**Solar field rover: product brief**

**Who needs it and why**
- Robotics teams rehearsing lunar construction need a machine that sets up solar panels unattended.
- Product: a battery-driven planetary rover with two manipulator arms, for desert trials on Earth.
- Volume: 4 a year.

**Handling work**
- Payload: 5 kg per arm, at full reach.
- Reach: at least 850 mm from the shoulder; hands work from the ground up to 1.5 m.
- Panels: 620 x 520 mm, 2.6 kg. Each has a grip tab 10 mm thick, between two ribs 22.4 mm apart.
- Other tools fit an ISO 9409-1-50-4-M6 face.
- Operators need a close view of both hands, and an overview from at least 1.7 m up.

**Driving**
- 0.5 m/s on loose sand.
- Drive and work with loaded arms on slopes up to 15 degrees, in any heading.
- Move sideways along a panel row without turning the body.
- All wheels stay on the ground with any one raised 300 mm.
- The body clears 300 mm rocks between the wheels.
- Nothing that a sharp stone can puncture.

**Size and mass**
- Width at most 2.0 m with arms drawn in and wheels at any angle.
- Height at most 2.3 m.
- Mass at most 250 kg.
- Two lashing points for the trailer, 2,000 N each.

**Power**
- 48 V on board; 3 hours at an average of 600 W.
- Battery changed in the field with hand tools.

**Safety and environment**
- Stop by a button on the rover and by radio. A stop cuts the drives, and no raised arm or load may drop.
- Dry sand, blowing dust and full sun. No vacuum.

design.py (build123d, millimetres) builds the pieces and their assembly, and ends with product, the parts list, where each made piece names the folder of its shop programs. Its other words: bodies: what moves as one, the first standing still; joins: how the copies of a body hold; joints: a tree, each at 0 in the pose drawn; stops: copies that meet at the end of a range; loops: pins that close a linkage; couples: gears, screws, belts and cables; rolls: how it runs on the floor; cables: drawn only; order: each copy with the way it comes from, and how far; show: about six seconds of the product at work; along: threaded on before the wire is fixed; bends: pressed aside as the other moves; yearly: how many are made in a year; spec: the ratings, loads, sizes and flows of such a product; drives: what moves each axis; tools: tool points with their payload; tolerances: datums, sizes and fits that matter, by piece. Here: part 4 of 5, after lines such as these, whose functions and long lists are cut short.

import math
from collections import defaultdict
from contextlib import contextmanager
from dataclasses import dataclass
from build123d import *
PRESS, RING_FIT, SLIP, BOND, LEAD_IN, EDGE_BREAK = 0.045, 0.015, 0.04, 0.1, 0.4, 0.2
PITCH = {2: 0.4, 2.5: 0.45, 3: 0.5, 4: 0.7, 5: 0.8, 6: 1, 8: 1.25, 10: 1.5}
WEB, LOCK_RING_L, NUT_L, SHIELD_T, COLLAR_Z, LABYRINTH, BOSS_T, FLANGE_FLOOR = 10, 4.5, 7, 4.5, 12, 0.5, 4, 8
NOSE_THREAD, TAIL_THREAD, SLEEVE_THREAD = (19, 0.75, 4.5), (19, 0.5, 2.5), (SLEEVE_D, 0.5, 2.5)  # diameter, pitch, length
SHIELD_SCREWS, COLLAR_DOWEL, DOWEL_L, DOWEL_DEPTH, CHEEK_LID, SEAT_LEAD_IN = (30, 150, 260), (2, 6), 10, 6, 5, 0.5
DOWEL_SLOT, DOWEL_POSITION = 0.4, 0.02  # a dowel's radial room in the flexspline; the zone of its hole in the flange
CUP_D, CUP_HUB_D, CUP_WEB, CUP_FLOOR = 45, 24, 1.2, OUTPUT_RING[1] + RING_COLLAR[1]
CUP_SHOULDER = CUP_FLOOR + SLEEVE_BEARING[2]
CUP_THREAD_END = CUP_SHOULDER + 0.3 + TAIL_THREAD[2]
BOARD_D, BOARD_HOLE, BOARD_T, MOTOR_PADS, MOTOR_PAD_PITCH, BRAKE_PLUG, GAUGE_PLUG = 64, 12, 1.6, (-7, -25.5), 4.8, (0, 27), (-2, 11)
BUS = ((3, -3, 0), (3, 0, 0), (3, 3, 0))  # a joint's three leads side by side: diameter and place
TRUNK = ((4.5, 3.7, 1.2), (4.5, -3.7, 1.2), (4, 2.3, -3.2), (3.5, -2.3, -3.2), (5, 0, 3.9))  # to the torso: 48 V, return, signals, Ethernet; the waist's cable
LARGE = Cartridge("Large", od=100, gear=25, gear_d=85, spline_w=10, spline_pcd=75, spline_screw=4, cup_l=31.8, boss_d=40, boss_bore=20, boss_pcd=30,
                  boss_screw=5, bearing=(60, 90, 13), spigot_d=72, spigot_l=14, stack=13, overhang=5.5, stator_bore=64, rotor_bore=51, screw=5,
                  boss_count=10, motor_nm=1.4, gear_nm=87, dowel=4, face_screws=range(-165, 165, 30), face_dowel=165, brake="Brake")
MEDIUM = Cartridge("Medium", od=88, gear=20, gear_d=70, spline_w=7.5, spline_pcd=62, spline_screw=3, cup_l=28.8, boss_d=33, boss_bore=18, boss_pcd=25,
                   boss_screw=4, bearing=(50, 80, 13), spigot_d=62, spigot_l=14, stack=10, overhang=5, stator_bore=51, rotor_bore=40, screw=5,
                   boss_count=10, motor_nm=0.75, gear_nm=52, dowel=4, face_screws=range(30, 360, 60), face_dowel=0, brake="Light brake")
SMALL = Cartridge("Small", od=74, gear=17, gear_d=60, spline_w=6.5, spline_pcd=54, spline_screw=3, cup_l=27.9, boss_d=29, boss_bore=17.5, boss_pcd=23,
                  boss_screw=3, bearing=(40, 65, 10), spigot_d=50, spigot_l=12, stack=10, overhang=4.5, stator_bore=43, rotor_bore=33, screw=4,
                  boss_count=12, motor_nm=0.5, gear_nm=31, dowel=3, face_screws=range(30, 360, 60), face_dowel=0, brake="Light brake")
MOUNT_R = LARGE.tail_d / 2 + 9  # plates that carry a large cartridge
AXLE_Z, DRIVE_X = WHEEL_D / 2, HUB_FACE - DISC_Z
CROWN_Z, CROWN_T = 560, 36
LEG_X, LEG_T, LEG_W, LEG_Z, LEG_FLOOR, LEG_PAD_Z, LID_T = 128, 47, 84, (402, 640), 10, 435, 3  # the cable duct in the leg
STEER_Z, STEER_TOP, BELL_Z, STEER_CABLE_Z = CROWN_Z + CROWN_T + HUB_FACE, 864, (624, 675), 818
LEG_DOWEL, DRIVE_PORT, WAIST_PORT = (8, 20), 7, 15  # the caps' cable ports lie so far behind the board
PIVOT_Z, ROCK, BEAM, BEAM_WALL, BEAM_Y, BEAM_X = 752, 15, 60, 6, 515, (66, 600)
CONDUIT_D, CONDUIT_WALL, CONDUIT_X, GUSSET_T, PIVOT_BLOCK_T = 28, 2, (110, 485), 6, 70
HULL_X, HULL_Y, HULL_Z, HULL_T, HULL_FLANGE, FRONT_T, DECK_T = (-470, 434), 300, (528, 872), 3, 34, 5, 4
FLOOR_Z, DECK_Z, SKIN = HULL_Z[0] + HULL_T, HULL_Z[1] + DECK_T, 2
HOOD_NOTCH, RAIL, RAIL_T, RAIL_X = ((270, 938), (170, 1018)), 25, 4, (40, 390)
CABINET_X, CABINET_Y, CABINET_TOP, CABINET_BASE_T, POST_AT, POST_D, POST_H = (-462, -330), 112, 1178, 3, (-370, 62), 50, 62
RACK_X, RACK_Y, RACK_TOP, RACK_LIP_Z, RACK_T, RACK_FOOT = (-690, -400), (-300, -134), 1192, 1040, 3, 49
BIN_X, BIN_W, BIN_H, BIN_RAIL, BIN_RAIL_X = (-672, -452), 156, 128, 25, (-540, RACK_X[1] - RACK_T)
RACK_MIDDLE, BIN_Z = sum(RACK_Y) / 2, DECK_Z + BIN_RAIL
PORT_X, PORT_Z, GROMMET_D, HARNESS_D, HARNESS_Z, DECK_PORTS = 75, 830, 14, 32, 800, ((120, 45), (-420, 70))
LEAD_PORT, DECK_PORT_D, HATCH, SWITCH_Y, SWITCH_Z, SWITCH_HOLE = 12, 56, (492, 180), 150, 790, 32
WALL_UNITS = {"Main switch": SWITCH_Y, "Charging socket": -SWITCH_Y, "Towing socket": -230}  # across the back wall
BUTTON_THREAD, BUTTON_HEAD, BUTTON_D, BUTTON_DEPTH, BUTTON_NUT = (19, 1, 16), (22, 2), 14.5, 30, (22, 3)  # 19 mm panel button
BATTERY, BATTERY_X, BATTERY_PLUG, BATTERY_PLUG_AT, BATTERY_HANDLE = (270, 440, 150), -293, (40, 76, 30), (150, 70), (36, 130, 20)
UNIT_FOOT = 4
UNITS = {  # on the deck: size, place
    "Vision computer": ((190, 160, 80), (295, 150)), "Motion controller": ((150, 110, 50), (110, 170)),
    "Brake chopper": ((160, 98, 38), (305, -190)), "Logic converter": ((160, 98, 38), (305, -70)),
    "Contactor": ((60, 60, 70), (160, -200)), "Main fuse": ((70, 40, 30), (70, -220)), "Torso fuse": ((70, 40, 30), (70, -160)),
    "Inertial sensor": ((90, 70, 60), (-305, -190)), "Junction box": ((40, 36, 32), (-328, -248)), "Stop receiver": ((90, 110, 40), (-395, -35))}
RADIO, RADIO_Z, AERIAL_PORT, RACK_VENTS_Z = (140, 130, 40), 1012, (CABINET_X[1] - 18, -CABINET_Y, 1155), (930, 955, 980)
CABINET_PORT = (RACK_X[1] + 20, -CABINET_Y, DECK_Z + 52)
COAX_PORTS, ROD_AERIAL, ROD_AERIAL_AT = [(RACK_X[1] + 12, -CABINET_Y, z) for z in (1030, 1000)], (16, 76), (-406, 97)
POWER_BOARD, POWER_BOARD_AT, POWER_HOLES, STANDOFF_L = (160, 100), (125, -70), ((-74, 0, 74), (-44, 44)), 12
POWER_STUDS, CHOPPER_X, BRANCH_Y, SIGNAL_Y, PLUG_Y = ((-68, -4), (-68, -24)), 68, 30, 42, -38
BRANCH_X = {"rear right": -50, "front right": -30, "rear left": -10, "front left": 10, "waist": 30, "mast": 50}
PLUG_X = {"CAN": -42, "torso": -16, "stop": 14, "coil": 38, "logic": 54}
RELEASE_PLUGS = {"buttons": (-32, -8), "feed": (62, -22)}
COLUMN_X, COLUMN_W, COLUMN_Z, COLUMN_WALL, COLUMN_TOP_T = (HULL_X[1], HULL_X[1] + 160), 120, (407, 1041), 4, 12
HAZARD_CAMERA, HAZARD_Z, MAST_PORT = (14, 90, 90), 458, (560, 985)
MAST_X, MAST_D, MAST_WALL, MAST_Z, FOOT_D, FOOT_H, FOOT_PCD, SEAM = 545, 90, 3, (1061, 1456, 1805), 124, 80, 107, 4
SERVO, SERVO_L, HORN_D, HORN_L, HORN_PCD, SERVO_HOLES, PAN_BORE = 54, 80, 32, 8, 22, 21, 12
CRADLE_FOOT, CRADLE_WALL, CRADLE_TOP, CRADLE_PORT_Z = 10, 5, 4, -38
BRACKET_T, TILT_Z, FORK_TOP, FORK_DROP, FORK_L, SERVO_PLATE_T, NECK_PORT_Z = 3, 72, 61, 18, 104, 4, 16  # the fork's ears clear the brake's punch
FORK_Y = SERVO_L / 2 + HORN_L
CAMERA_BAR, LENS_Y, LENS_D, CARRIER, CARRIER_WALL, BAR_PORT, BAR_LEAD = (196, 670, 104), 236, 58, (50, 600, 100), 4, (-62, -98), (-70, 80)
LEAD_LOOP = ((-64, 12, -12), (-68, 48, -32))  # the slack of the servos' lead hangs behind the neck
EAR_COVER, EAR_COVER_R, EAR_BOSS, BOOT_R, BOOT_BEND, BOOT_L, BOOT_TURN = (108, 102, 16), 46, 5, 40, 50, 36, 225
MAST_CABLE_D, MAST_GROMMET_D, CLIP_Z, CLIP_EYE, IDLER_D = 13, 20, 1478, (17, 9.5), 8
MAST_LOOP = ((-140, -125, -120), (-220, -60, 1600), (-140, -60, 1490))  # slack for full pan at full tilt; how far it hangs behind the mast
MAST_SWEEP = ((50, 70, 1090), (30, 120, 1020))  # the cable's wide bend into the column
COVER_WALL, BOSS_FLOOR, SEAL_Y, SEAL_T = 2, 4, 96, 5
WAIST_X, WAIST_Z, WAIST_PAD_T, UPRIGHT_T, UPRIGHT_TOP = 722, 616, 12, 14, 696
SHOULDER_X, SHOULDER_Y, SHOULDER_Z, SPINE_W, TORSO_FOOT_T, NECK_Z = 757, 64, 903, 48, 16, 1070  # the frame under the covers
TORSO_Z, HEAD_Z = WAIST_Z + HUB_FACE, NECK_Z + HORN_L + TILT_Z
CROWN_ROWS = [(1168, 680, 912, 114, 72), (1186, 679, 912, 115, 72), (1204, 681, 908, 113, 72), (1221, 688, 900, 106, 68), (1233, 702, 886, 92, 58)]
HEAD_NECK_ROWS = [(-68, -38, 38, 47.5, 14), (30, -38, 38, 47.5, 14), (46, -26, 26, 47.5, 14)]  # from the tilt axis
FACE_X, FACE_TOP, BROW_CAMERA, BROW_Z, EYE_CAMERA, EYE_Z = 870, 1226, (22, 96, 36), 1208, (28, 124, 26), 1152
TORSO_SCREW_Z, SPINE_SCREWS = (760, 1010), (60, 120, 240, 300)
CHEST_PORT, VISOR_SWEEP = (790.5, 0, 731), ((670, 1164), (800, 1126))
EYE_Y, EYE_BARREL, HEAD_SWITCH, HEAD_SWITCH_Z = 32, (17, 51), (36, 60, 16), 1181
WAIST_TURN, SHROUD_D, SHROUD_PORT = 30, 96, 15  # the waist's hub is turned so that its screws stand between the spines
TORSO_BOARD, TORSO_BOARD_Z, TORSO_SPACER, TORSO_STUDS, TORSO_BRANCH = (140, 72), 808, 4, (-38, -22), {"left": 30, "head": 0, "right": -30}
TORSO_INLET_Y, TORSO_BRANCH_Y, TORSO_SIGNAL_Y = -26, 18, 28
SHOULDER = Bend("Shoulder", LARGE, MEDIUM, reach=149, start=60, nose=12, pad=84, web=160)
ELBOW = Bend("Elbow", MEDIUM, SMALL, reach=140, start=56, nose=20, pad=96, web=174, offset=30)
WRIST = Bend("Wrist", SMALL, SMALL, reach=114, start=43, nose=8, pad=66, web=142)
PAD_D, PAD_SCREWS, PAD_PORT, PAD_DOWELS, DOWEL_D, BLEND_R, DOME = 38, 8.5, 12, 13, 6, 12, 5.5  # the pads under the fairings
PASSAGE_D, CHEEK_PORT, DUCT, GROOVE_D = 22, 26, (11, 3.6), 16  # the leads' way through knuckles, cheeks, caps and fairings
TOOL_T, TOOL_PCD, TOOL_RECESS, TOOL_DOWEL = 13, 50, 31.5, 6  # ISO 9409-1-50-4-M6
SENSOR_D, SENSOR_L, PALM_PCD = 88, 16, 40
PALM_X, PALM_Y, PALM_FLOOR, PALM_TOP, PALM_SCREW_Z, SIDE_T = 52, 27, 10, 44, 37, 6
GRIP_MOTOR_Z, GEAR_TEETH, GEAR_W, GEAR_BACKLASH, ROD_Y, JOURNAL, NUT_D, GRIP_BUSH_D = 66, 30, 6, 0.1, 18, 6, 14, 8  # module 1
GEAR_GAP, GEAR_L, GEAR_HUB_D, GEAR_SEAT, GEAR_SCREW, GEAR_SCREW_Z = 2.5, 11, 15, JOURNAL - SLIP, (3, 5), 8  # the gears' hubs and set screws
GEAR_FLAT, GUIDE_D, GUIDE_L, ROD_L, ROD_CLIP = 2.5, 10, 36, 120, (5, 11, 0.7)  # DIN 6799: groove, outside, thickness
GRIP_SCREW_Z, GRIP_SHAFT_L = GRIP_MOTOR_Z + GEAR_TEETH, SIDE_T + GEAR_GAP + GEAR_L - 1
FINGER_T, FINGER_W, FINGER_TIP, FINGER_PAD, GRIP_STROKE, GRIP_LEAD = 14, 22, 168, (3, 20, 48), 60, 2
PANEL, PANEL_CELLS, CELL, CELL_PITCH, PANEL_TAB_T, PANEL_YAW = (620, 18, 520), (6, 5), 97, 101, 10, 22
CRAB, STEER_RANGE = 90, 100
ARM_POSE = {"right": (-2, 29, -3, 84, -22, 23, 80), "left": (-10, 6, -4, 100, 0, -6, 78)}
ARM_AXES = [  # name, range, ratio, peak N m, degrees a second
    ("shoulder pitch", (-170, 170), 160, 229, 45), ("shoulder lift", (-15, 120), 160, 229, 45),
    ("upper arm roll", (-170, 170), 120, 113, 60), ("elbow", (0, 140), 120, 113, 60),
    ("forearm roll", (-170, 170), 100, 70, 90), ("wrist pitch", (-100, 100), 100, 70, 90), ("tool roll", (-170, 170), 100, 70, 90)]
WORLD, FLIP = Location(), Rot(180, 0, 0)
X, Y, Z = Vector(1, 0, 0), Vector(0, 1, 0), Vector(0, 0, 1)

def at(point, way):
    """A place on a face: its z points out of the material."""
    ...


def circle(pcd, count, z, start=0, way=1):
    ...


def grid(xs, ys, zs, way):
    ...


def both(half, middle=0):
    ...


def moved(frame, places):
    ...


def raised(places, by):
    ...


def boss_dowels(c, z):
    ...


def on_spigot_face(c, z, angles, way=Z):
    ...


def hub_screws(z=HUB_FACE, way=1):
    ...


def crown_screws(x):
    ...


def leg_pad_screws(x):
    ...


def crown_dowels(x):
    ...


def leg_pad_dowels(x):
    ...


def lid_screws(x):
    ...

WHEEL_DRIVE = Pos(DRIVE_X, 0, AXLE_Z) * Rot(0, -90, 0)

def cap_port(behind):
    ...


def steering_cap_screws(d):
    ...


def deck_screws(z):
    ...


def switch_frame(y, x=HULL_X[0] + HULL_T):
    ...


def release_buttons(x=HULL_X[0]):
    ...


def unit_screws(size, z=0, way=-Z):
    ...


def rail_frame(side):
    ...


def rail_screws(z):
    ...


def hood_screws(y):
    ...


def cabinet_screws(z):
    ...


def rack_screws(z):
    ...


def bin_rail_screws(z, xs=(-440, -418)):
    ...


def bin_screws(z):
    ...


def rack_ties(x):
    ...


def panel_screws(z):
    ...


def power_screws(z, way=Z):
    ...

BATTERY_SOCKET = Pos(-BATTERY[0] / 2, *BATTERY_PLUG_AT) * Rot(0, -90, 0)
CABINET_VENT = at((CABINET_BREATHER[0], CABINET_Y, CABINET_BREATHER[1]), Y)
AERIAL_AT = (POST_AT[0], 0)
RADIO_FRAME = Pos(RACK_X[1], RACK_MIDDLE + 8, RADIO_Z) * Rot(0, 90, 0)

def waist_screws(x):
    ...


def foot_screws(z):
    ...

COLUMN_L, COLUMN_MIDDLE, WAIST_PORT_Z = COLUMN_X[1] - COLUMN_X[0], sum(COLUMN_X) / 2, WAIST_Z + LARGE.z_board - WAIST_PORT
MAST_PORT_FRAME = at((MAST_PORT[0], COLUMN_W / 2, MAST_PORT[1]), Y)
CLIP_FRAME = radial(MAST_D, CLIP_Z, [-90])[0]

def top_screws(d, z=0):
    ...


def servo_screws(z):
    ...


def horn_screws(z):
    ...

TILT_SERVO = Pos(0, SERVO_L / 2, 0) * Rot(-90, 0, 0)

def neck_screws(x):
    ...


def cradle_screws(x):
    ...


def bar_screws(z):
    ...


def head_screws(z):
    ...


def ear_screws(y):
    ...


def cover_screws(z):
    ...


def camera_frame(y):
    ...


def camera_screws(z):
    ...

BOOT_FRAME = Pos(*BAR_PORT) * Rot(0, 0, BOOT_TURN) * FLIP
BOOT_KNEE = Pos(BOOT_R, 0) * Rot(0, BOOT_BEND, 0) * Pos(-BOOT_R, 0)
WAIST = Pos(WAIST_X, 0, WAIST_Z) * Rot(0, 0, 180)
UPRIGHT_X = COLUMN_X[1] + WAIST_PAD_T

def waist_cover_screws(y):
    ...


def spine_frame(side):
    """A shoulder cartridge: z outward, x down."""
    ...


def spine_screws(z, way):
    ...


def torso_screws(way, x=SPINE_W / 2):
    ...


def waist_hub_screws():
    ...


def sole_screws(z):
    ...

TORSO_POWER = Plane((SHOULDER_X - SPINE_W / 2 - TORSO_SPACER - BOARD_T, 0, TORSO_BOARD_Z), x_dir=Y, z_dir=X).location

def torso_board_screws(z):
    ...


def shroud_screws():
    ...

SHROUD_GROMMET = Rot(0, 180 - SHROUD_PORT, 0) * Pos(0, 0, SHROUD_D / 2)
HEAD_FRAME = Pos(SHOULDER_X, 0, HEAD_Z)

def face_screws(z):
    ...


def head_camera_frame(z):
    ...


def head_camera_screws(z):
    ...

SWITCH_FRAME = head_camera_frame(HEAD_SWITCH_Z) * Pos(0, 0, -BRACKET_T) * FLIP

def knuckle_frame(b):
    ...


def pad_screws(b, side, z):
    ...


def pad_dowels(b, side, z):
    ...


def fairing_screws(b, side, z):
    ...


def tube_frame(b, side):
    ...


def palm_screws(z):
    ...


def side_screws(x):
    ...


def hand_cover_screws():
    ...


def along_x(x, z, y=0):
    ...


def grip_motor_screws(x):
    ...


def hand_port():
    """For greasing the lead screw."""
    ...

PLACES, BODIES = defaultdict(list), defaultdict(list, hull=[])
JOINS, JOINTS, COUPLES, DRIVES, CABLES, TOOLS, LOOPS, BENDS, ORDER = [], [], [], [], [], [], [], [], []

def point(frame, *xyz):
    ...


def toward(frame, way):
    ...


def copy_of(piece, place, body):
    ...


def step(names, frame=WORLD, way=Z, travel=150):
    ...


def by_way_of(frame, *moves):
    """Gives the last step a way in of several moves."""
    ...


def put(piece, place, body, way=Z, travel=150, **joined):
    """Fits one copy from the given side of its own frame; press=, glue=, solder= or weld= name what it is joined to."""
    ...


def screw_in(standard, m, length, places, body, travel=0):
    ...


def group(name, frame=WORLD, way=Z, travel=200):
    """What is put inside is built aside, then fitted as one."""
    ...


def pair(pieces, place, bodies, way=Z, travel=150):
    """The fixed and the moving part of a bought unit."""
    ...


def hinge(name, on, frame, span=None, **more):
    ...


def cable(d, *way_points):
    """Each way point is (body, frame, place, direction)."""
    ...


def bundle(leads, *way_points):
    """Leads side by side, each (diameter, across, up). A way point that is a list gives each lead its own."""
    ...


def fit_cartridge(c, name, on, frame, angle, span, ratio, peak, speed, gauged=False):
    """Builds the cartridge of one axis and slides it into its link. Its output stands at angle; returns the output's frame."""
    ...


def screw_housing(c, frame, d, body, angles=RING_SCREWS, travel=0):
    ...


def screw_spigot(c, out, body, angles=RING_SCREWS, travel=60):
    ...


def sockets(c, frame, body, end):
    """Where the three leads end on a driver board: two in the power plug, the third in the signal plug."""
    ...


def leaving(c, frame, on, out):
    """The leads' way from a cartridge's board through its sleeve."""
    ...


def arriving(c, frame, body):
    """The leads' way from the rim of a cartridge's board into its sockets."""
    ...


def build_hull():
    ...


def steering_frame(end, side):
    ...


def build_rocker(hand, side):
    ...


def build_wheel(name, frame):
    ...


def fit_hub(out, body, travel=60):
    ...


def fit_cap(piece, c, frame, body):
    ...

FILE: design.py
def build_corner(hand, side, place, end):
    c, rocker, steer, wheel, frame = LARGE, f"{hand} rocker", f"{place} {hand} steering", f"{place} {hand} wheel", steering_frame(end, side)
    out = fit_cartridge(c, steer, rocker, frame, CRAB, both(STEER_RANGE, -CRAB), 100, 130, 30)
    screw_housing(c, frame, c.od, rocker, travel=60)
    put("Steering cap", frame, rocker, -Z)
    screw_in("ISO10642", 3, 10, moved(frame, steering_cap_screws(c.od)), rocker, 60)
    fit_hub(out, steer)
    corner = out * FLIP * Pos(0, 0, -STEER_Z)
    crown = put("Crown", corner, steer, -Z)
    screw_in("ISO4762", 8, 30, moved(corner, hub_screws(CROWN_Z + CROWN_T - 19, -1)), steer)
    for spot in moved(corner, crown_dowels(LEG_X)):
        put("Leg dowel", spot, steer, Z, 30, press=crown)
    put("Grommet", corner * at((LEG_X + LEG_T / 2, 0, LEG_Z[0]), -Z), steer, press=put("Leg", corner, steer, X, 60))
    screw_in("ISO4762", 8, 22, moved(corner, crown_screws(LEG_X + LEG_FLOOR)), steer, 80)
    drive = corner * WHEEL_DRIVE
    with group(f"{wheel} bracket", drive, Z, 150):
        bracket = put("Wheel bracket", drive, steer)
        for spot in moved(corner, leg_pad_dowels(LEG_X)):
            put("Leg dowel", spot, steer, Z, 30, press=bracket)
    screw_in("ISO4762", 8, 22, moved(corner, leg_pad_screws(LEG_X + LEG_FLOOR)), steer, 80)
    hub = fit_cartridge(c, wheel, steer, drive, 0, None, 100, 130, 120)
    screw_housing(c, drive, 2 * MOUNT_R, steer)
    put("Grommet", drive * cap_port(DRIVE_PORT), steer, Z, 20, press=fit_cap("Drive cap", c, drive, steer))
    put("Leg lid", corner, steer, X, 60)
    screw_in("ISO7380", 4, 10, moved(corner, lid_screws(LEG_X + LEG_T + LID_T)), steer)
    fit_hub(hub, wheel)
    build_wheel(wheel, hub * Pos(0, 0, DRIVE_X))

    conduit, duct, middle = PIVOT_Z + (BEAM + CONDUIT_D) / 2, CROWN_Z + CROWN_T / 2, LEG_X + LEG_T / 2
    x, y = DECK_PORTS[0]
    cable(7, ("hull", POWER, (BRANCH_X[f"{place} {hand}"], BRANCH_Y, 12), Z), ("hull", WORLD, (x + 9 * end, y - 35, DECK_Z + 62 + 5 * side), Y),
          ("hull", WORLD, (x + 9 * end, y + 9 * side, DECK_Z), -Z),
          ("hull", WORLD, (end * PORT_X, side * (HULL_Y - 60), PORT_Z), Y * side), ("hull", WORLD, (end * PORT_X, side * (HULL_Y + 15), PORT_Z), Y * side),
          (rocker, WORLD, (end * PORT_X, side * (BEAM_Y - 50), conduit + 25), (0, side, -0.5)),
          (rocker, WORLD, (end * CONDUIT_X[0], side * BEAM_Y, conduit), X * end), (rocker, WORLD, (end * CONDUIT_X[1], side * BEAM_Y, conduit), X * end),
          (rocker, WORLD, (end * (BEAM_X[1] - 20), side * (BEAM_Y + 4), conduit), X * end), (rocker, WORLD, (end * (BEAM_X[1] + 6), side * (BEAM_Y - 22), conduit + 6), Y * -side),
          (rocker, WORLD, (end * (BEAM_X[1] - 22), side * (BEAM_Y - 48), STEER_CABLE_Z - 4), X * -end),
          (rocker, frame, (c.od / 2 + 55, 0, STEER_Z - STEER_CABLE_Z), -X), (rocker, frame, (c.od / 2 + 10, 0, STEER_Z - STEER_CABLE_Z), -X), (rocker, frame, (c.od / 2 - 6, 0, STEER_Z - STEER_CABLE_Z), -X),
          jacket_end := (rocker, frame, (20, -10, c.z_board - 30), Z))
    bundle(BUS, jacket_end, *arriving(c, frame, rocker))
    *stripped, jacket_start = leaving(c, frame, rocker, steer)
    bundle(BUS, *stripped, jacket_start)
    cable(7, jacket_start, (steer, corner, (30, 0, duct), X), (steer, corner, (LEG_X + 4, 0, duct), X),
          (steer, corner, (middle, 0, duct - 25), -Z), (steer, corner, (middle, 0, LEG_Z[0] - 4), -Z),
          (steer, corner, (middle, 0, LEG_Z[0] - 11), -Z), (steer, drive * cap_port(DRIVE_PORT), (0, 0, 11), -Z), jacket_end := (steer, drive * cap_port(DRIVE_PORT), (0, 0, -7), -Z))
    bundle(BUS, jacket_end, *arriving(c, drive, steer))


def build_deck():
    with group("deck"):
        deck = put("Deck", WORLD, "hull")
        for port in DECK_PORTS:
            put("Deck grommet", Pos(*port, DECK_Z), "hull", press=deck)
        for piece, (size, place) in UNITS.items():
            put(piece, Pos(*place, DECK_Z), "hull")
            screw_in("ISO4762", 4, 8, moved(Pos(*place, DECK_Z), unit_screws(size, UNIT_FOOT, Z)), "hull", size[2] + 10)
        step([copy_of("Standoff", POWER * p, "hull") for p in power_screws(-STANDOFF_L)])
        screw_in("ISO7380", 3, 8, moved(POWER, power_screws(-STANDOFF_L - DECK_T, -Z)), "hull")
        put("Power board", POWER, "hull")
        screw_in("ISO7380", 3, 8, moved(POWER, power_screws(BOARD_T)), "hull")
    screw_in("ISO7380", 4, 10, deck_screws(DECK_Z), "hull")
    for side in (1, -1):
        put("Hood rail", rail_frame(side), "hull")
        screw_in("ISO7380", 4, 8, moved(rail_frame(side), rail_screws(RAIL_T)), "hull")
    put("Bulkhead", WORLD, "hull")
    screw_in("ISO7380", 4, 8, panel_screws(DECK_Z + SKIN), "hull")
    with group("hood", WORLD, Z, 330):
        hood = put("Hood", WORLD, "hull")
        put("Hood front", WORLD, "hull", X, weld=hood)
        put("Hood back", WORLD, "hull", -X, weld=hood)
    screw_in("ISO7380", 4, 6, hood_screws(HULL_Y), "hull")
    with group("cabinet"):
        base = put("Cabinet base", WORLD, "hull")
        shell = put("Cabinet shell", WORLD, "hull", weld=base)
        put("Cabinet back", WORLD, "hull", -X, weld=shell)
        put("Stop post", Pos(*POST_AT, CABINET_TOP), "hull", weld=put("Cabinet top", WORLD, "hull", weld=shell))
        put("Grommet", at(CABINET_PORT, -Y), "hull", press=shell)
        for port in (AERIAL_PORT, *COAX_PORTS):
            put("Lead grommet", at(port, -Y), "hull", press=shell)
        put("Stop button", Pos(*POST_AT, CABINET_TOP + POST_H), "hull")
        for piece, spot in (("Aerial", AERIAL_AT), ("Rod aerial", ROD_AERIAL_AT)):
            put(piece, Pos(*spot, CABINET_TOP), "hull")
            put("Aerial nut", Pos(*spot, CABINET_TOP - SKIN) * FLIP, "hull")
            by_way_of(WORLD, Z * -100, Y * -20, Z * -220)
        put("Breather", CABINET_VENT, "hull", press=shell)
    screw_in("ISO7380", 4, 8, cabinet_screws(DECK_Z + CABINET_BASE_T), "hull")
    for place in bin_screws(0)[:2]:
        put("Bin rail", Pos(0, place.position.Y), "hull")
    screw_in("ISO4762", 4, 30, bin_rail_screws(BIN_Z), "hull")
    with group("tool bin"):
        tray = put("Tool bin", WORLD, "hull")
        for x in (BIN_X[0], BIN_X[1] - SKIN):
            put("Bin end", Pos(x, 0), "hull", weld=tray)
    screw_in("ISO7380", 4, 10, bin_screws(BIN_Z + SKIN), "hull")
    with group("rack hood", WORLD, Z, 330):
        hood = put("Rack hood", WORLD, "hull")
        for y, way in ((RACK_Y[0] + SKIN / 2, -Y), (RACK_Y[1] - SKIN / 2, Y)):
            put("Rack side", Pos(0, y), "hull", way, weld=hood)
        put("Radio", RADIO_FRAME, "hull")
        screw_in("ISO7380", 4, 10, moved(RADIO_FRAME, unit_screws(RADIO, -RACK_T)), "hull")
    screw_in("ISO7380", 4, 8, rack_screws(DECK_Z + RACK_T), "hull", 40)
    screw_in("ISO7380", 4, 10, rack_ties(RACK_X[1]), "hull")
    by_way_of(WORLD, X * 30, Z * 26, Y * -200)


def on_unit(name, x=0, y=0):
    size, place = UNITS[name]
    return place[0] + x, place[1] + y, DECK_Z + size[2]


def on_board(x, y):
    return point(POWER, x, y, BOARD_T + 4)


def in_hull(*spots):
    return [("hull", WORLD, spot, way) for spot, way in spots]


def wire_deck():
    def run(d, *spots):
        cable(d, *in_hull(*spots))

    def jumper(d, a, b):
        run(d, (a, Z), (((a[0] + b[0]) / 2, (a[1] + b[1]) / 2, max(a[2], b[2]) + 45), (b[0] - a[0], b[1] - a[1], 0)), (b, -Z))

    (x, y), (rear_x, rear_y), under = *DECK_PORTS, HULL_Z[1] - 50
    plug = lambda across: [(point(PACK * BATTERY_SOCKET, BATTERY_PLUG[0] / 2 + up, across, BATTERY_PLUG[2] / 2), Z) for up in (0, 60)]  # the slack above lets it lift clear
    switch, socket, towing = [point(switch_frame(across), -10, 0, -45) for across in WALL_UNITS.values()]
    run(8, *plug(14), ((switch[0] + 60, SWITCH_Y + 50, SWITCH_Z - 45), Z), (switch, -X))
    run(8, *plug(-14), ((socket[0] + 45, 0, SWITCH_Z - 60), -Y), (socket, -X))
    for shift, start, end in ((6, [(point(switch_frame(SWITCH_Y), 10, 0, -45), X)], on_unit("Main fuse", -12)),
                              (-6, [*plug(0), ((switch[0] + 40, SWITCH_Y - 20, SWITCH_Z - 75), X)], on_board(*POWER_STUDS[0]))):
        run(8, *start, ((-90, y + shift, under), X), ((40, y + shift, under), X), ((x - 18, y + shift, DECK_Z - 6), Z), ((x - 18, y + shift, DECK_Z + 12), Z),
            (((x + end[0]) / 2 - 15, (y + end[1]) / 2, DECK_Z + 85), (end[0] - x, end[1] - y, 0)), (end, -Z))
    jumper(8, on_unit("Main fuse", 12), on_unit("Contactor", -8, -14))
    jumper(8, on_unit("Contactor", -8, 14), on_board(*POWER_STUDS[1]))
    jumper(4.5, on_unit("Contactor", -8, 14), on_unit("Torso fuse", 12))
    jumper(4, on_unit("Contactor", 12, 20), on_board(PLUG_X["coil"], PLUG_Y))
    jumper(6, on_board(CHOPPER_X, BRANCH_Y), on_unit("Brake chopper", -55, 25))
    jumper(5, on_unit("Main fuse", 12), on_unit("Logic converter", -55, -25))
    jumper(5, on_board(PLUG_X["logic"], PLUG_Y), on_unit("Logic converter", -55, 25))
    jumper(5, on_unit("Logic converter", 50, 20), on_unit("Vision computer", 40, -50))
    jumper(5, on_unit("Logic converter", 20, 30), on_unit("Motion controller", 50, -30))
    jumper(5, on_unit("Vision computer", -60, 30), on_unit("Motion controller", 30, 20))
    jumper(6, on_unit("Motion controller", -30, -30), on_board(PLUG_X["CAN"], PLUG_Y))
    run(6, (on_board(PLUG_X["stop"], PLUG_Y), Z), ((x, y - 70, DECK_Z + 85), Y), ((x, y - 19, DECK_Z + 12), -Z), ((x, y - 19, DECK_Z - 6), -Z), ((0, y - 19, under + 10), -X),
        ((rear_x + 60, rear_y - 10, under + 10), -X), ((rear_x + 10, rear_y, DECK_Z), Z), ((rear_x + 15, rear_y - 40, DECK_Z + 85), -Y), (on_unit("Stop receiver", 0, 30), -Z))
    run(4, (on_unit("Stop receiver", 20, 10), Z), ((*POST_AT, CABINET_TOP - 30), Z), ((*POST_AT, CABINET_TOP + POST_H - 40), Z))
    run(3, (on_unit("Stop receiver", 20, -20), Z), ((*AERIAL_AT, CABINET_TOP - 12), Z))
    for port, aerial in zip(COAX_PORTS, (AERIAL_AT, ROD_AERIAL_AT)):
        run(4, ((port[0], point(RADIO_FRAME, 0, RADIO[1] / 2, 0)[1], port[2]), Y), ((port[0], port[1] + 10, port[2]), Y), ((*aerial, CABINET_TOP - 60), Z), ((*aerial, CABINET_TOP - 12), Z))
    jumper(4, on_unit("Main fuse", 12), on_board(*RELEASE_PLUGS["feed"]))
    fan = ((HULL_X[0] + 150, -40, under), -X)
    run(6, (on_board(*RELEASE_PLUGS["buttons"]), Z), ((x - 20, y - 65, DECK_Z + 75), Y), *[((x - 12, y - 16, z), -Z) for z in (DECK_Z + 12, DECK_Z - 6)], ((0, 0, under), -X), fan)
    for end in (towing, *[point(place, 0, 0, -BUTTON_DEPTH) for place in release_buttons()]):
        run(3, fan, (end, -X))
    port = CABINET_PORT
    run(5, (on_unit("Motion controller", 0, -40), Z), ((x - 5, y + 50, DECK_Z + 90), -Y), ((x, y + 19, DECK_Z - 4), -Z), ((0, y + 19, under + 10), -X),
        ((rear_x + 45, rear_y + 5, under + 10), -X), ((rear_x - 8, rear_y, DECK_Z), Z), ((port[0] - 25, 0, port[2]), -Y), (port, -Y),
        ((port[0], RACK_MIDDLE + 40, RADIO_Z - RADIO[0] / 2), Z))
    for shift, z in ((-8, -45), (8, -20)):
        flank = point(RADIO_FRAME, -z, -RADIO[1] / 2, RADIO[2] / 2 + shift)
        run(5, (flank, -Y), ((flank[0] + 28, flank[1] - 18, flank[2] - 16), (1, 0.3, -0.8)), (on_unit("Junction box", 0, shift), -Z))
    jumper(4, on_unit("Junction box", 10, 11), on_unit("Inertial sensor", 10, -10))
    run(4, ((*AERIAL_AT, CABINET_TOP - 12), -Z), ((AERIAL_AT[0], -50, AERIAL_PORT[2] - 10), -Y), *[(point(at(AERIAL_PORT, -Y), 0, 0, z), -Y) for z in (-4, 10)],
        ((AERIAL_PORT[0] + 28, AERIAL_PORT[1] - 24, AERIAL_PORT[2] - 22), (0.5, -0.1, -1)), (on_unit("Inertial sensor", 34, 24), -Z))

    def into_column(across, up):
        return in_hull(((x + 18, y + across, DECK_Z + 12), -Z), ((x + 18, y + across, DECK_Z - 6), -Z), ((x + 90, across + y / 2, HARNESS_Z + up), X),
                       ((HULL_X[1] - 60, across, HARNESS_Z + up), X), ((COLUMN_X[0] + 15, across, HARNESS_Z + up), X))

    computer = lambda shift: in_hull((on_unit("Vision computer", -70, shift - 50), Z), ((x + 60, y + 25 + shift, DECK_Z + 120), (-1, -0.5, 0)))
    to_mast = lambda shift: [("hull", WORLD, (COLUMN_MIDDLE + 15 + shift, 0, 900), Z), ("hull", WORLD, (MAST_PORT[0] + shift, COLUMN_W / 2 - 4, MAST_PORT[1]), Y)]
    cable(5, *computer(-8), *into_column(-9, 3), *in_hull(((COLUMN_MIDDLE - 15, -20, 640), -Z), ((COLUMN_X[1], 0, HAZARD_Z), X)))
    cable(7, *computer(8), *into_column(8, 4), *to_mast(-2.5))
    cable(5, *in_hull((on_board(BRANCH_X["mast"], BRANCH_Y), Z), ((x + 35, y - 40, DECK_Z + 55), Y)), *into_column(0, 8), *to_mast(3.5))


def wire_trunk():
    """From the deck through the column to the waist, on through its sleeve to the torso board, and with the Ethernet lead to the head."""
    c, (x, y), port = LARGE, DECK_PORTS[0], WAIST * cap_port(WAIST_PORT)
    starts = in_hull(*[(spot, Z) for spot in (on_unit("Torso fuse", -12), on_board(*POWER_STUDS[0]), on_board(PLUG_X["torso"], PLUG_Y), on_unit("Vision computer", -70, -50),
                                              on_board(BRANCH_X["waist"], BRANCH_Y))])
    arches = in_hull(*[(((x + a) / 2, (y + b) / 2, DECK_Z + 112), (x - a, y - b, 0)) for _, _, (a, b, _), _ in starts])
    to_waist = [*in_hull(((x, y, DECK_Z + 20), -Z), ((x, y, DECK_Z - 30), -Z), ((x + 90, y / 2, HARNESS_Z - 12), X), ((HULL_X[1] - 60, 0, HARNESS_Z - 6), X),
                         ((COLUMN_X[0] + 15, 0, HARNESS_Z - 6), X), ((COLUMN_MIDDLE, 0, 680), -Z), ((COLUMN_X[1] - 15, 0, WAIST_PORT_Z), X),
                         (point(port, 0, 0, -8), X))]
    to_torso = [("hull", WORLD, (WAIST_X, 0, WAIST_Z + c.z_board - 2), Z), ("waist", WORLD, (WAIST_X, 0, TORSO_Z + TORSO_FOOT_T + 11), Z)]
    inlets = [(across, TORSO_INLET_Y) for across in (*TORSO_STUDS[::-1], TORSO_BRANCH["left"])]
    bundle(TRUNK[:3], starts, arches, *to_waist, *to_torso, [("waist", TORSO_POWER, (0.7 * across, up - 16, 36), Y) for across, up in inlets],
           [("waist", TORSO_POWER, (*inlet, 6), -Z) for inlet in inlets])
    neck, behind = Pos(SHOULDER_X, 2.5, NECK_Z), SHOULDER_X - SHROUD_D / 2 - 10
    to_head = [("waist", WORLD, (behind, 0, TORSO_BOARD_Z), Z), ("waist", WORLD, (behind, 0, SHOULDER_Z + 25), Z), ("waist", neck, (0, 0, -SERVO_L - 2), Z),
               ("head pan", neck, (0, 0, HORN_L + CRADLE_FOOT), Z), *[("head pan", HEAD_FRAME, (ahead, 0, CRADLE_PORT_Z), X) for ahead in (22, 42)],
               ("head tilt", HEAD_FRAME, (64, 55, 0), Z), ("head tilt", SWITCH_FRAME, (0, 0, HEAD_SWITCH[2]), -Z)]  # a slack loop lets the head nod
    bundle(TRUNK[3:4], starts[3:], arches[3:], *to_waist, *to_torso, *[[spot] for spot in to_head])
    bundle(TRUNK[4:], starts[4:], arches[4:], *to_waist)
    bundle(BUS, ("hull", port, (-TRUNK[4][2], 0, -8), -Z), *arriving(c, WAIST, "hull"))


def build_pan_tilt(name, on, tilt, span, rated, speed, port_z, in_ports):
    """On a pan servo that is in place: cradle, tilt servo and neck, with what sits in its front and rear port. Returns the bodies that pan and tilt."""
    pan, nod = f"{name} pan", f"{name} tilt"
    put("Cradle", tilt, pan)
    screw_in("ISO7380", 4, 16, moved(tilt, horn_screws(CRADLE_FOOT - TILT_Z)), pan)
    fit_servo("Servo", nod, pan, tilt * TILT_SERVO, -Y, span, rated, speed, brake=True)
    for half, in_port in zip((tilt, tilt * Rot(0, 0, 180)), in_ports):
        screw_in("ISO7380", 4, 12, moved(half, cradle_screws(SERVO / 2 + CRADLE_WALL)), pan)
        shell = put(f"{name.title()} neck", half, pan, X, 60)
        if in_port:
            put(in_port, half * at((HEAD_NECK_ROWS[0][2], 0, port_z), X), pan, Z, 20, press=shell)
        screw_in("ISO7380", 4, 10, moved(half, neck_screws(SERVO / 2 + 3)), pan, 50)
    under = -TILT_Z - HORN_L - SERVO_L  # the lead between the servos hangs in a loop, then twists along the whole hollow pan axis
    cable(4, (on, tilt, (18, -20, under), -Z), (on, tilt, (9, -11, under - 26), (-1, 1, 0)), (on, tilt, (0, -2.5, under - 2), Z), (pan, tilt, (0, -2.5, -SERVO / 2), Z))
    return pan, nod


def fit_servo(unit, name, on, frame, way, span, rated, speed, brake=False):
    DRIVES.append({"joint": name, "by": pair((f"{unit} case", f"{unit} horn"), frame, (on, name), way), "rated": rated, "peak": 2 * rated, "speed": speed, "brake": brake})
    hinge(name, on, frame, span)


def screw_fork(tilt, pan, nod, fork):
    screw_in("ISO7380", 4, 8, moved(tilt * TILT_SERVO, horn_screws(HORN_L + BRACKET_T)), nod)
    put("Idler bush", tilt * at((0, -FORK_Y - BRACKET_T, 0), -Y), nod, Z, 40, press=fork)
    put("Idler pin", tilt * at((0, -SERVO_L / 2, 0), -Y), pan, Z, 40)


def build_mast():
    mast = Pos(MAST_X, 0)
    top, tilt = mast * Pos(0, 0, MAST_Z[2]), mast * Pos(0, 0, MAST_Z[2] + HORN_L + TILT_Z)
    foot = put("Mast foot", mast, "hull")
    screw_in("ISO4762", 6, 90, moved(mast, foot_screws(COLUMN_Z[1] + COLUMN_TOP_T + FOOT_H)), "hull")
    lower = put("Lower mast", mast, "hull", glue=foot)
    put("Mast collar", mast * Pos(0, 0, COLUMN_Z[1] + COLUMN_TOP_T + FOOT_H), "hull", Z, 350, press=lower, glue=foot)
    coupling = put("Mast coupling", mast * Pos(0, 0, MAST_Z[1]), "hull", glue=lower)
    put("Upper mast", mast, "hull", glue=coupling)
    clip = mast * CLIP_FRAME * Rot(0, 0, -65)
    put("Cable clip", clip, "hull", Z, 40)
    screw_in("ISO7380", 4, 10, raised([clip], 2), "hull")
    with group("mast top"):
        put("Mast top", top, "hull")
        fit_servo("Pan servo", "mast pan", "hull", top, -Z, both(180), 10, 30)
        screw_in("ISO7380", 4, 10, moved(top, servo_screws(SERVO_PLATE_T)), "hull")
    screw_in("ISO10642", 3, 6, moved(top, top_screws(MAST_D)), "hull")
    pan, nod = build_pan_tilt("mast", "hull", tilt, both(45), 10, 30, NECK_PORT_Z, ("Neck plug", "Lead grommet"))
    bar = tilt * Pos(0, 0, FORK_TOP)
    with group("camera bar"):
        tray = put("Bar tray", bar, nod)
        put("Camera carrier", bar, nod)
        fork = put("Fork", tilt, nod, -Z)
        screw_in("ISO7380", 4, 10, moved(bar, bar_screws(-BRACKET_T)), nod)
        put("Cable boot", bar * BOOT_FRAME, nod, press=tray)
        put("Lead grommet", bar * Pos(*BAR_LEAD, SKIN), nod, press=tray)
        for y in both(LENS_Y):
            put("Mast camera", bar * camera_frame(y), nod)
            screw_in("ISO4762", 4, 10, moved(bar * camera_frame(y), camera_screws(-CARRIER_WALL)), nod, 70)
        with group("bar cover"):
            cover = put("Bar cover", bar, nod)
            for place in grid([CAMERA_BAR[0] / 2], both(LENS_Y), [CAMERA_BAR[2] / 2], X):
                put("Lens window", bar * place, nod, glue=cover)
        screw_in("ISO7380", 4, 8, moved(bar, cover_screws(CAMERA_BAR[2])), nod)
    screw_fork(tilt, pan, nod, fork)
    for half in (tilt, tilt * Rot(0, 0, 180)):
        put("Ear cover", half, nod, Y, 20)
        screw_in("ISO7380", 3, 8, moved(half, ear_screws(FORK_Y + BRACKET_T + EAR_BOSS)), nod, 25)
    cable(MAST_CABLE_D, (nod, bar, (*BAR_PORT, 4), -Z), *[(nod, bar * BOOT_FRAME * BOOT_KNEE, (0, 0, z), Z) for z in (0, BOOT_L)],
          (nod, bar, MAST_LOOP[0], (-0.6, 0.4, -1)), ("hull", mast, MAST_LOOP[1], -Z),
          ("hull", mast, MAST_LOOP[2], X), ("hull", clip, (CLIP_EYE[0], 0, CLIP_EYE[1]), Y),
          ("hull", mast, (42, -36, 1343), (0.2, 0.3, -1)), ("hull", mast, (63, 8, 1190), (0.08, 0.3, -1)), ("hull", mast, MAST_SWEEP[0], (-0.3, 0.9, -1)),
          ("hull", mast, MAST_SWEEP[1], (-0.4, -0.2, -1)), ("hull", MAST_PORT_FRAME, (0, 0, 10), -Z), ("hull", MAST_PORT_FRAME, (0, 0, -4), -Z))
    for side in (1, -1):
        end, level = side * (CARRIER[1] / 2 + 16), CAMERA_BAR[2] / 2
        cable(4, (nod, bar, (BAR_PORT[0], BAR_PORT[1] + 3 * side, 4), Z), (nod, bar, (-50, side * (LENS_Y + 30), level), Y * side),
              (nod, bar, (0, end, level), X), (nod, bar, (CARRIER[0] / 2 + 20, side * (LENS_Y + 22), level), -Y * side))
    cable(4, *[(pan, tilt, (-behind, 0, NECK_PORT_Z), -X) for behind in (SERVO / 2, HEAD_NECK_ROWS[0][2] + 10)],
          (pan, tilt, LEAD_LOOP[0], (-0.1, 0.6, -1)), (pan, tilt, LEAD_LOOP[1], Y), *[(nod, bar, (*BAR_LEAD, z), Z) for z in (-12, 12)],
          *[(nod, bar, (BAR_LEAD[0], y, 40), -Y) for y in (45, -55)], (nod, bar, (BAR_PORT[0] - 3, BAR_PORT[1], 4), -Z))


def build_torso():
    c = LARGE
    put("Waist bracket", WAIST, "hull", -X)
    screw_in("ISO4762", 8, 25, waist_screws(UPRIGHT_X + UPRIGHT_T), "hull")
    # the range is the joint's own: with the arms on, the controller stops it at 50, before an arm meets the hull or the column
    out = fit_cartridge(c, "waist", "hull", WAIST, WAIST_TURN, both(90), 160, 229, 30)
    screw_housing(c, WAIST, 2 * MOUNT_R, "hull")
    put("Mast grommet", WAIST * cap_port(WAIST_PORT), "hull", Z, 20, press=fit_cap("Waist cap", c, WAIST, "hull"))
    fit_hub(out, "waist", 50)
    put("Waist cover", WORLD, "hull", X, 220)
    screw_in("ISO4762", 4, 12, raised(waist_cover_screws(COLUMN_W / 2), BOSS_FLOOR), "hull")
    with group("torso frame"):
        put("Mast grommet", Pos(WAIST_X, 0, TORSO_Z + TORSO_FOOT_T), "waist", press=put("Torso foot", WORLD, "waist"))
        put("Torso sole", WORLD, "waist")
        screw_in("ISO7380", 3, 8, sole_screws(TORSO_Z + TORSO_FOOT_T + SKIN), "waist")
        for side in (1, -1):
            put("Spine", spine_frame(side), "waist", -X)
        screw_in("ISO4762", 8, 20, spine_screws(TORSO_Z + 8.5, -Z), "waist")
    screw_in("ISO4762", 8, 25, waist_hub_screws(), "waist", 400)
    step([copy_of("Board spacer", TORSO_POWER * p, "waist") for p in torso_board_screws(BOARD_T + TORSO_SPACER)], WORLD, -X, 40)
    put("Torso board", TORSO_POWER, "waist", -Z, 60)
    screw_in("ISO7380", 3, 12, moved(TORSO_POWER, torso_board_screws(0)), "waist")
    neck = Pos(SHOULDER_X, 0, NECK_Z)
    with group("neck"):
        put("Neck plate", WORLD, "waist")
        fit_servo("Pan servo", "head pan", "waist", neck, -Z, both(90), 10, 60)
        screw_in("ISO7380", 4, 10, moved(neck, servo_screws(SERVO_PLATE_T)), "waist")
    screw_in("ISO7380", 4, 12, spine_screws(NECK_Z + SERVO_PLATE_T, Z), "waist")
    cable(4, ("waist", TORSO_POWER, (TORSO_BRANCH["head"], TORSO_BRANCH_Y, 12), Z), ("waist", WORLD, (SHOULDER_X + 38, 14, SHOULDER_Z - 55), (1, 0, 2)),
          ("waist", WORLD, (SHOULDER_X + SHROUD_D / 2 + 4, 18, SHOULDER_Z), Z), ("waist", neck, (18, 20, -SERVO_L), Z))


def close_shoulders():
    for hand, side in SIDES.items():
        half = Pos(SHOULDER_X, 0, SHOULDER_Z) * Rot(0, 0, 90 - 90 * side)
        with group(f"{hand} shroud", half, X, 55):
            put("Grommet", half * SHROUD_GROMMET, "waist", press=put("Shoulder shroud", half, "waist"))
        screw_in("ISO10642", 2.5, 6, moved(half, shroud_screws()), "waist")
        plugs = [(pin, TORSO_BRANCH_Y, 12) for pin in both(2.5, TORSO_BRANCH[hand])] + [(TORSO_BRANCH[hand], TORSO_SIGNAL_Y, 6)]
        gathered = lambda z: [("waist", half * SHROUD_GROMMET * Rot(0, 0, turn), (1.8, 0, z), -Z) for turn in (0, 120, 240)]
        bundle(BUS, [("waist", TORSO_POWER, plug, Z) for plug in plugs], gathered(12), gathered(-6), *arriving(LARGE, spine_frame(side), "waist"))


def build_head():
    pan, nod = build_pan_tilt("head", "waist", HEAD_FRAME, (-35, 25), 10, 60, CRADLE_PORT_Z, (None, "Neck plug"))
    screw_fork(HEAD_FRAME, pan, nod, put("Fork", HEAD_FRAME, nod))
    with group("head"):
        crown = put("Head crown", WORLD, nod)
        with group("head cameras", WORLD, -Z):
            put("Face plate", WORLD, nod)
            put("Head switch", SWITCH_FRAME, nod)
            screw_in("ISO7380", 3, 8, moved(SWITCH_FRAME, head_camera_screws(-BRACKET_T)), nod)
            for piece, z in (("Brow camera", BROW_Z), ("Eye camera", EYE_Z)):
                put(piece, head_camera_frame(z), nod)
                screw_in("ISO7380", 3, 8, moved(head_camera_frame(z), head_camera_screws(-BRACKET_T)), nod)
        screw_in("ISO10642", 3, 10, [p * FLIP for p in face_screws(CROWN_ROWS[-1][0])], nod)
        visor = put("Visor", WORLD, nod, glue=crown)
        by_way_of(WORLD, X * 14, Z * -150)
        put("Jaw", WORLD, nod, -Z, glue=visor)
    screw_in("ISO7380", 3, 8, moved(HEAD_FRAME, head_screws(FORK_TOP + BOSS_FLOOR)), nod)
    for z, side in ((BROW_Z, 1), (EYE_Z, -1)):
        cable(3.5, (nod, WORLD, (FACE_X - BRACKET_T - HEAD_SWITCH[2], 18 * side, HEAD_SWITCH_Z), -X), (nod, WORLD, (FACE_X - 36, 32 * side, (z + HEAD_SWITCH_Z) / 2), (0, side, side)),
              (nod, WORLD, (FACE_X, 44 * side, z), X))


def build_arm(hand, side):
    senses = (-side, side, -side, -side, side, side, side)
    zeros = (-90 * side, 90 * side, -90 * side, 180, 180, 180, 0)

    def fit_axis(k, c, on, frame, lean=0):
        (name, span, *drive), now = ARM_AXES[k], ARM_POSE[hand][k]
        out = fit_cartridge(c, f"{hand} {name}", on, frame, zeros[k] + senses[k] * now + lean, [senses[k] * (end - now) for end in span], *drive, gauged=True)
        return f"{hand} {name}", out

    on, frame = "waist", spine_frame(side)
    body, out = fit_axis(0, LARGE, on, frame)
    screw_housing(LARGE, frame, 2 * MOUNT_R, on, SPINE_SCREWS)
    # the rubber ring shrouds the gap to the covers against dust, and isn't squeezed: the joint's own seal is its felt ring
    put("Shoulder seal", frame * Pos(0, 0, SEAL_Y - SHOULDER_Y), on, glue=f"Large housing-{len(PLACES['Large housing'])}")
    for k, b in zip((1, 3, 5), (SHOULDER, ELBOW, WRIST)):
        c, knuckle, handed = b.joint, out * knuckle_frame(b), f"{hand.title()} elbow" if b.offset else b.name
        put(f"{b.name} knuckle", knuckle, body, -X, 40)
        screw_spigot(c, out, body)
        groove = c.tail_d / 2 + DUCT[1] / 2
        bundle(BUS, *leaving(c, frame, on, body), (body, knuckle, (groove + 10, 0, 0), -X), (body, knuckle, (groove, 0, -10), -Z), (body, knuckle, (groove, 0, c.z_board + 2), -Z),
               (body, knuckle, (groove - 9, 0, c.z_board - 7.5), -X), *arriving(c, knuckle, body))
        link, spigot = fit_axis(k, c, body, knuckle, side * b.lean)
        screw_housing(c, knuckle, 2 * c.ball_r, body)
        fit_cap(f"{c.name} cap", c, knuckle, body)
        cheek = spigot * Rot(0, 0, -side * b.lean)
        plate = put(f"{handed} cheek", cheek, link, Z, 20)
        screw_in("ISO10642", c.screw, 16, moved(spigot, on_spigot_face(c, c.z_cheek, c.face_screws)), link)
        for place in moved(cheek, pad_dowels(b, side, b.flat)):
            put("Pad dowel", place, link, Z, 50, press=plate)
        frame = cheek * tube_frame(b, side)
        put(f"{b.name} tube", frame, link, -X, 20)
        screw_in("ISO4762", 5, 30, moved(cheek, pad_screws(b, side, b.flat + 20)), link, 70)
        duct = c.z_cheek + DUCT[1] / 2
        bundle(BUS, *leaving(c, knuckle, body, link), (link, spigot, (0, 0, duct - 11), Z), (link, spigot, (11, 0, duct), X), (link, spigot, (b.span - 7, 0, duct), X),
               (link, spigot, (b.span + 2.5, 0, duct - 10), -Z), (link, frame, (b.flat - 12, 0, b.pad - b.web), -X),
               (link, frame, (6, -12, b.roll.z_end + 1), (0, -1, 1)), sockets(b.roll, frame, link, "in"))
        on, (body, out) = link, fit_axis(k + 1, b.roll, link, frame)
        screw_housing(b.roll, frame, b.roll.od, link)
        put(f"{handed} fairing", cheek, link, Z, 60)
        screw_in("ISO10642", 3, 12, moved(cheek, fairing_screws(b, side, c.z_cheek + DOME)), link)
    build_hand(hand, on, body, frame, out)

def build_hand(hand, wrist, body, frame, out):
    flange = put("Tool flange", out, body)
    screw_spigot(SMALL, out, body)
    face = out * Pos(0, 0, SMALL.z_tip + TOOL_T)
    put("Tool dowel", face * Pos(TOOL_PCD / 2, 0, -6), body, press=flange)
    put("Force sensor", face, body)
    screw_in("ISO4762", 6, 12, moved(face, circle(TOOL_PCD, 4, 5, 45)), body)
    palm = face * Pos(0, 0, SENSOR_L)
    halves, gear_x = (palm, palm * Rot(0, 0, 180)), PALM_X + SIDE_T + GEAR_GAP
    flats = Rot(0, 0, 90), Rot(0, 0, 90 + 180 / GEAR_TEETH)  # both face the open side, where a driver reaches the set screws
    base = put("Palm", palm, body)
    screw_in("ISO4762", 5, 20, moved(palm, palm_screws(PALM_FLOOR)), body)
    jaws, spindle, motor, nuts = (f"{hand} gripper", f"{hand} thumb"), f"{hand} lead screw", f"{hand} grip motor", []
    with group(f"{hand} gripper works", palm):
        screw = put("Lead screw", palm * along_x(0, GRIP_SCREW_Z) * flats[1], spindle)
        for jaw, half in zip(jaws, halves):
            place = half * Pos(PANEL_TAB_T / 2 + FINGER_PAD[0], 0)
            with group(jaw, half, X):
                finger = put("Finger", place, jaw)
                nuts.append(put("Lead nut", place * along_x(0, GRIP_SCREW_Z), jaw, press=finger))
                put("Finger guide", place * along_x(FINGER_T - GUIDE_L, GRIP_SCREW_Z, ROD_Y), jaw, press=finger)
                put("Finger pad", place, jaw, -X, glue=finger)
        rods = [put("Guide rod", palm * along_x(0, GRIP_SCREW_Z, y), body) for y in both(ROD_Y)]
        for jaw, half in zip(jaws, halves):
            with group(f"{jaw} side", half, X):
                plate = put("Gripper side", half, body)
                put("Grip bush", half * along_x(PALM_X, GRIP_SCREW_Z) * FLIP, body, press=plate)
        for rod, y in zip(rods, both(ROD_Y)):
            for way in (1, -1):
                put("Rod clip", palm * Plane((way * (PALM_X + SIDE_T), y, GRIP_SCREW_Z), -Z, X * way).location, body, -X, 20, clamp=rod)
        drive = pair(("Grip motor", "Grip motor shaft"), palm * along_x(PALM_X, GRIP_MOTOR_Z) * flats[0], (body, motor))
        by_way_of(palm, X * -(GRIP_SHAFT_L + 0.8), Y * 80)
        screw_in("ISO7380", 3, 12, moved(palm, grip_motor_screws(PALM_X + SIDE_T)), body)
        gears = []
        for z, flat, holder in zip((GRIP_MOTOR_Z, GRIP_SCREW_Z), flats, (motor, spindle)):
            place = palm * along_x(gear_x, z) * flat
            gears.append(put("Grip gear", place, holder))
            put("Gear set screw", place * at((GEAR_FLAT + GEAR_SCREW[1], 0, GEAR_SCREW_Z), X), holder, Z, 20)
    for half in halves:
        screw_in("ISO7380", 4, 16, moved(half, side_screws(PALM_X + SIDE_T)), body)
    for half in halves:
        put("Blind plug", half * hand_port(), body, Z, 20, press=put("Hand cover", half, body, Y, 60))
        screw_in("ISO7380", 3, 10, moved(half, raised(hand_cover_screws(), BOSS_FLOOR)), body, 50)
    for jaw, half in zip(jaws, halves):
        JOINTS.append({"name": jaw, "type": "slide", "on": body, "moves": jaw, "at": point(palm, 0, 0, GRIP_SCREW_Z), "axis": toward(half, X)})
    JOINTS[-2]["range"] = [-PANEL_TAB_T / 2, (GRIP_STROKE - PANEL_TAB_T) / 2]
    hinge(spindle, body, palm * along_x(0, GRIP_SCREW_Z))
    hinge(motor, body, palm * along_x(PALM_X, GRIP_MOTOR_Z))
    COUPLES.extend([{"follows": spindle, "drive": jaws[0], "ratio": -360 / GRIP_LEAD, "between": [screw, nuts[0]], "unit": True},
                    {"follows": jaws[1], "drive": spindle, "ratio": -GRIP_LEAD / 360, "between": [nuts[1], screw], "unit": True},
                    {"follows": motor, "drive": spindle, "ratio": -1, "between": gears}])
    DRIVES.append({"joint": jaws[0], "by": drive, "rated": 250, "peak": 300, "speed": 7.5, "brake": False})
    TOOLS.append({"on": base, "at": point(palm, 0, 0, FINGER_TIP - 25), "payload_kg": 5})
    bundle(BUS, *leaving(SMALL, frame, wrist, body), (body, face, (0, 0, 2), Z))
    cable(5, (body, palm, (0, 0, -5), Z), (body, palm, (0, 0, PALM_FLOOR), Z), (body, palm, (-15, 0, GRIP_MOTOR_Z - 18), Z))
    PALMS[hand] = body, palm


def hand_panel(body, palm):
    place = palm * Pos(0, 0, FINGER_TIP + 8) * Rot(-PANEL_YAW, 0, 0)
    with group("solar panel", palm):
        frame = put("Panel frame", place, "panel")
        cells = [copy_of("Solar cell", place * Pos(p.position.X, -PANEL[1] / 2, PANEL[2] / 2 + p.position.Y), "panel")
                 for p in GridLocations(CELL_PITCH, CELL_PITCH, *PANEL_CELLS)]
        step(cells, place, -Y)
    JOINS.extend([cell, frame, "glue"] for cell in cells)
    # the fingers pinch the tab between its ribs, and the panel is loose only once they open
    JOINTS.append({"name": "panel", "type": "slide", "on": body, "moves": "panel", "at": point(place, 0, 0, 0), "axis": toward(palm, Z), "range": [0, 80], "loose": True})


POWER, PACK = Pos(*POWER_BOARD_AT, DECK_Z + STANDOFF_L), Pos(BATTERY_X, 0, FLOOR_Z)
SIDES, WHEELS, PALMS = {"left": 1, "right": -1}, [], {}


def build_rover():
    build_hull()
    for hand, side in SIDES.items():
        build_rocker(hand, side)
        for place, end in (("front", 1), ("rear", -1)):
            build_corner(hand, side, place, end)
    build_deck()
    wire_deck()
    wire_trunk()
    build_torso()
    for hand, side in SIDES.items():
        build_arm(hand, side)
    close_shoulders()
    for piece, way in (("Back cover", -1), ("Chest cover", 1)):
        cover = put(piece, WORLD, "waist", X * way, 50)
        screw_in("ISO4762", 4, 12, raised(torso_screws(way), BOSS_FLOOR), "waist", 100)
    put("Blind plug", at(CHEST_PORT, X), "waist", Z, 20, press=cover)
    build_head()
    build_mast()
    hand_panel(*PALMS["left"])


build_rover()


# ================================================================ bill of pieces
AL, AL_HARD, AL_SHEET, STAINLESS = "aluminium 6061-T6", "aluminium 7075-T6", "aluminium 5052-H32", "stainless steel 303"
WHITE, GREY, BLACK, BARE = "white paint", "#8d8d92 paint", "black paint", "aluminium"
PIECES, TOLERANCES = {}, {}


def made(material, finish, *names, **more):
    for name in names:
        PIECES[name] = {"folder": name.lower().replace(" ", "_"), "material": material, "finish": finish, **more}


def bought(sold_as, material, finish, grams_by_name, **more):
    for name, grams in grams_by_name.items():
        PIECES[name] = {"bought": sold_as, "material": material, "finish": finish, "grams": grams, **more}


def thread(male, d, pitch, z0, z1):
    return [{"male": male, "d": d, "pitch": pitch, "from": [0, 0, z0], "to": [0, 0, z1]}]


def tapped(places, m, depth):
    return [{"male": False, "d": m, "pitch": PITCH[m], "from": point(p, 0, 0, 0), "to": point(p, 0, 0, -depth)} for p in places]


def list_cartridge(c, motor_grams, bearing_grams, gear_grams, *ratios):
    size, nut = c.name, c.bearing[1] + 2
    made(AL, WHITE, f"{size} housing", threads=thread(False, nut, 1, c.z_front, c.z_nut + 2))
    made(AL_HARD, BARE, f"{size} bearing nut", threads=thread(True, nut, 1, 0, NUT_L))
    made(AL_HARD, BARE, f"{size} output flange", threads=thread(True, c.lock_d, 1, c.z_boss, c.z_bearing - 0.5))
    TOLERANCES[f"{size} output flange"] = {  # the dowels' holes, from the face and the pilot that seat the flexspline
        "datums": [[0, c.boss_d / 2, c.z_boss], [0, (c.boss_bore - SLIP) / 2, c.z_boss - 1]],
        "features": [{"at": point(place, 0, 0, -DOWEL_DEPTH / 2), "d": c.dowel, "size": "H7", "position": DOWEL_POSITION} for place in boss_dowels(c, c.z_boss)]}
    made(AL_HARD, BARE, f"{size} lock ring", threads=thread(False, c.lock_d, 1, LOCK_RING_L, 0))
    made(AL_HARD, BARE, f"{size} rotor shaft",
         threads=thread(True, *NOSE_THREAD[:2], c.z_nose, c.z_wave_nut) + thread(True, *TAIL_THREAD[:2], c.z_shaft_end, c.z_shaft_end + TAIL_THREAD[2]))
    made(AL_HARD, BARE, f"{size} shield", f"{size} front shield")
    made("stainless steel 304", "stainless steel", f"{size} cable sleeve", threads=thread(True, *SLEEVE_THREAD[:2], c.z_encoder + 0.5, c.z_encoder + 0.5 + SLEEVE_THREAD[2]))
    made("felt", "grey felt", f"{size} felt ring")
    made("PA12", WHITE, f"{size} cap")
    motor = f"frameless torque motor {c.gear_d} x {c.stack}, bore {c.rotor_bore}, {c.motor_nm} N m, 48 V"
    bought(motor, "electrical steel", "copper", {f"{size} stator": motor_grams[0]})
    bought(motor, "steel", "dark grey steel", {f"{size} magnet ring": motor_grams[1]})
    bought("crossed roller bearing {} x {} x {}".format(*c.bearing), "bearing steel", "ground steel",
           dict(zip((f"{size} roller bearing outer", f"{size} roller bearing inner"), bearing_grams)))
    bought(f"ring-shaped foil strain gauge, bore {c.boss_d + 1}, full bridge for torque, 350 ohm, matched to steel", "polyimide", "orange plastic", {f"{size} torque gauge": 0.2})
    for ratio in ratios:
        bought(f"strain wave reducer, high-torque cup set {c.gear}, hollow wave generator, {ratio} to 1, {c.gear_nm} N m at 2000 rpm", "alloy steel", "bright steel",
               {f"{part} {c.gear}x{ratio}": grams for part, grams in zip(("Circular spline", "Flexspline", "Wave generator"), gear_grams)})


list_cartridge(LARGE, (336, 120), (173, 127), (185, 70, 145), 100, 160)
list_cartridge(MEDIUM, (195, 72), (157, 113), (110, 56, 84), 120)
list_cartridge(SMALL, (140, 54), (83, 67), (70, 35, 50), 100)
bought("ball bearing 6704-2RS, 20 x 27 x 4, sealed", "bearing steel", "ground steel", {"Rotor bearing outer": 3.5, "Rotor bearing inner": 2.5})
bought("ball bearing 6702-2Z, 15 x 21 x 4, shielded", "bearing steel", "ground steel", {"Sleeve bearing outer": 1.9, "Sleeve bearing inner": 1.5})
bought("wave spring washer 24 x 27, free height 1.6", "spring steel", "blackened steel", {"Wave spring": 0.4})
bought("slim spring-applied brake 1.3 N m, 48 V 7 W, bore 20, 56 x 10", "steel", "blackened steel", {"Brake body": 115, "Brake disc": 18})
bought("slim spring-applied brake 0.65 N m, 48 V 5 W, bore 20, 56 x 10", "steel", "blackened steel", {"Light brake body": 115, "Light brake disc": 18})
bought("absolute magnetic encoder ring 30 x 43.5 x 1.5, nonius tracks of 32 and 31 pole pairs, 2 mm poles", "steel", "black plastic", {"Motor encoder ring": 7})
bought("absolute magnetic encoder ring 29, nonius tracks of 32 and 31 pole pairs, 1.28 mm poles, hub M15 x 0.5", "steel", "black plastic", {"Output encoder ring": 9},
       threads=thread(False, *SLEEVE_THREAD[:2], CUP_FLOOR, 0.5))
bought("lip seal 15 x 21 x 3", "rubber NBR", "black rubber", {"Sleeve seal": 0.6})
made(AL_HARD, BARE, "Wave nut", threads=thread(False, *NOSE_THREAD[:2], 0, NOSE_THREAD[2] + 0.5))
made(AL_HARD, BARE, "Encoder cup", threads=thread(False, *TAIL_THREAD[:2], CUP_THREAD_END, CUP_SHOULDER))
made(AL_HARD, BARE, "Board seat")
made(STAINLESS, "stainless steel", "Wave spacer")
made("PA12", "black plastic", "Shoulder shroud")
made("FR4", "green plastic", "Driver board", "Encoder board", "Power board", "Torso board")  # each gets a conformal coat after its test

made(AL_SHEET, BLACK, "Tread band", "Tread rib", "Wheel shoulder", "Cleat", "Bulkhead")
made(AL, BLACK, "Spoke disc")
made("steel S235JR", BLACK, "Ballast")
made(AL_SHEET, "#55555c paint", "Hub cone")
made(AL_SHEET, WHITE, "Leg lid", "Gusset", "Rocker lever", "Hood", "Hood front", "Hood back", "Column top", "Column sole",
     "Waist pad", "Fork", "Bar tray", "Bar cover")
made(AL_SHEET, "#d4d2d2 paint", "Deck")
made(AL_SHEET, GREY, "Rack hood", "Rack side", "Tool bin", "Bin end")
made(AL_SHEET, "#b4b6c0 paint", "Cabinet base", "Cabinet shell", "Cabinet back", "Cabinet top")
made(AL_SHEET, BARE, "Hull tub", "Hull front", "Hull back", "Battery hatch", "Cross rib", "Cross tube end", "Eye doubler", "Neck plate", "Face plate", "Torso sole")
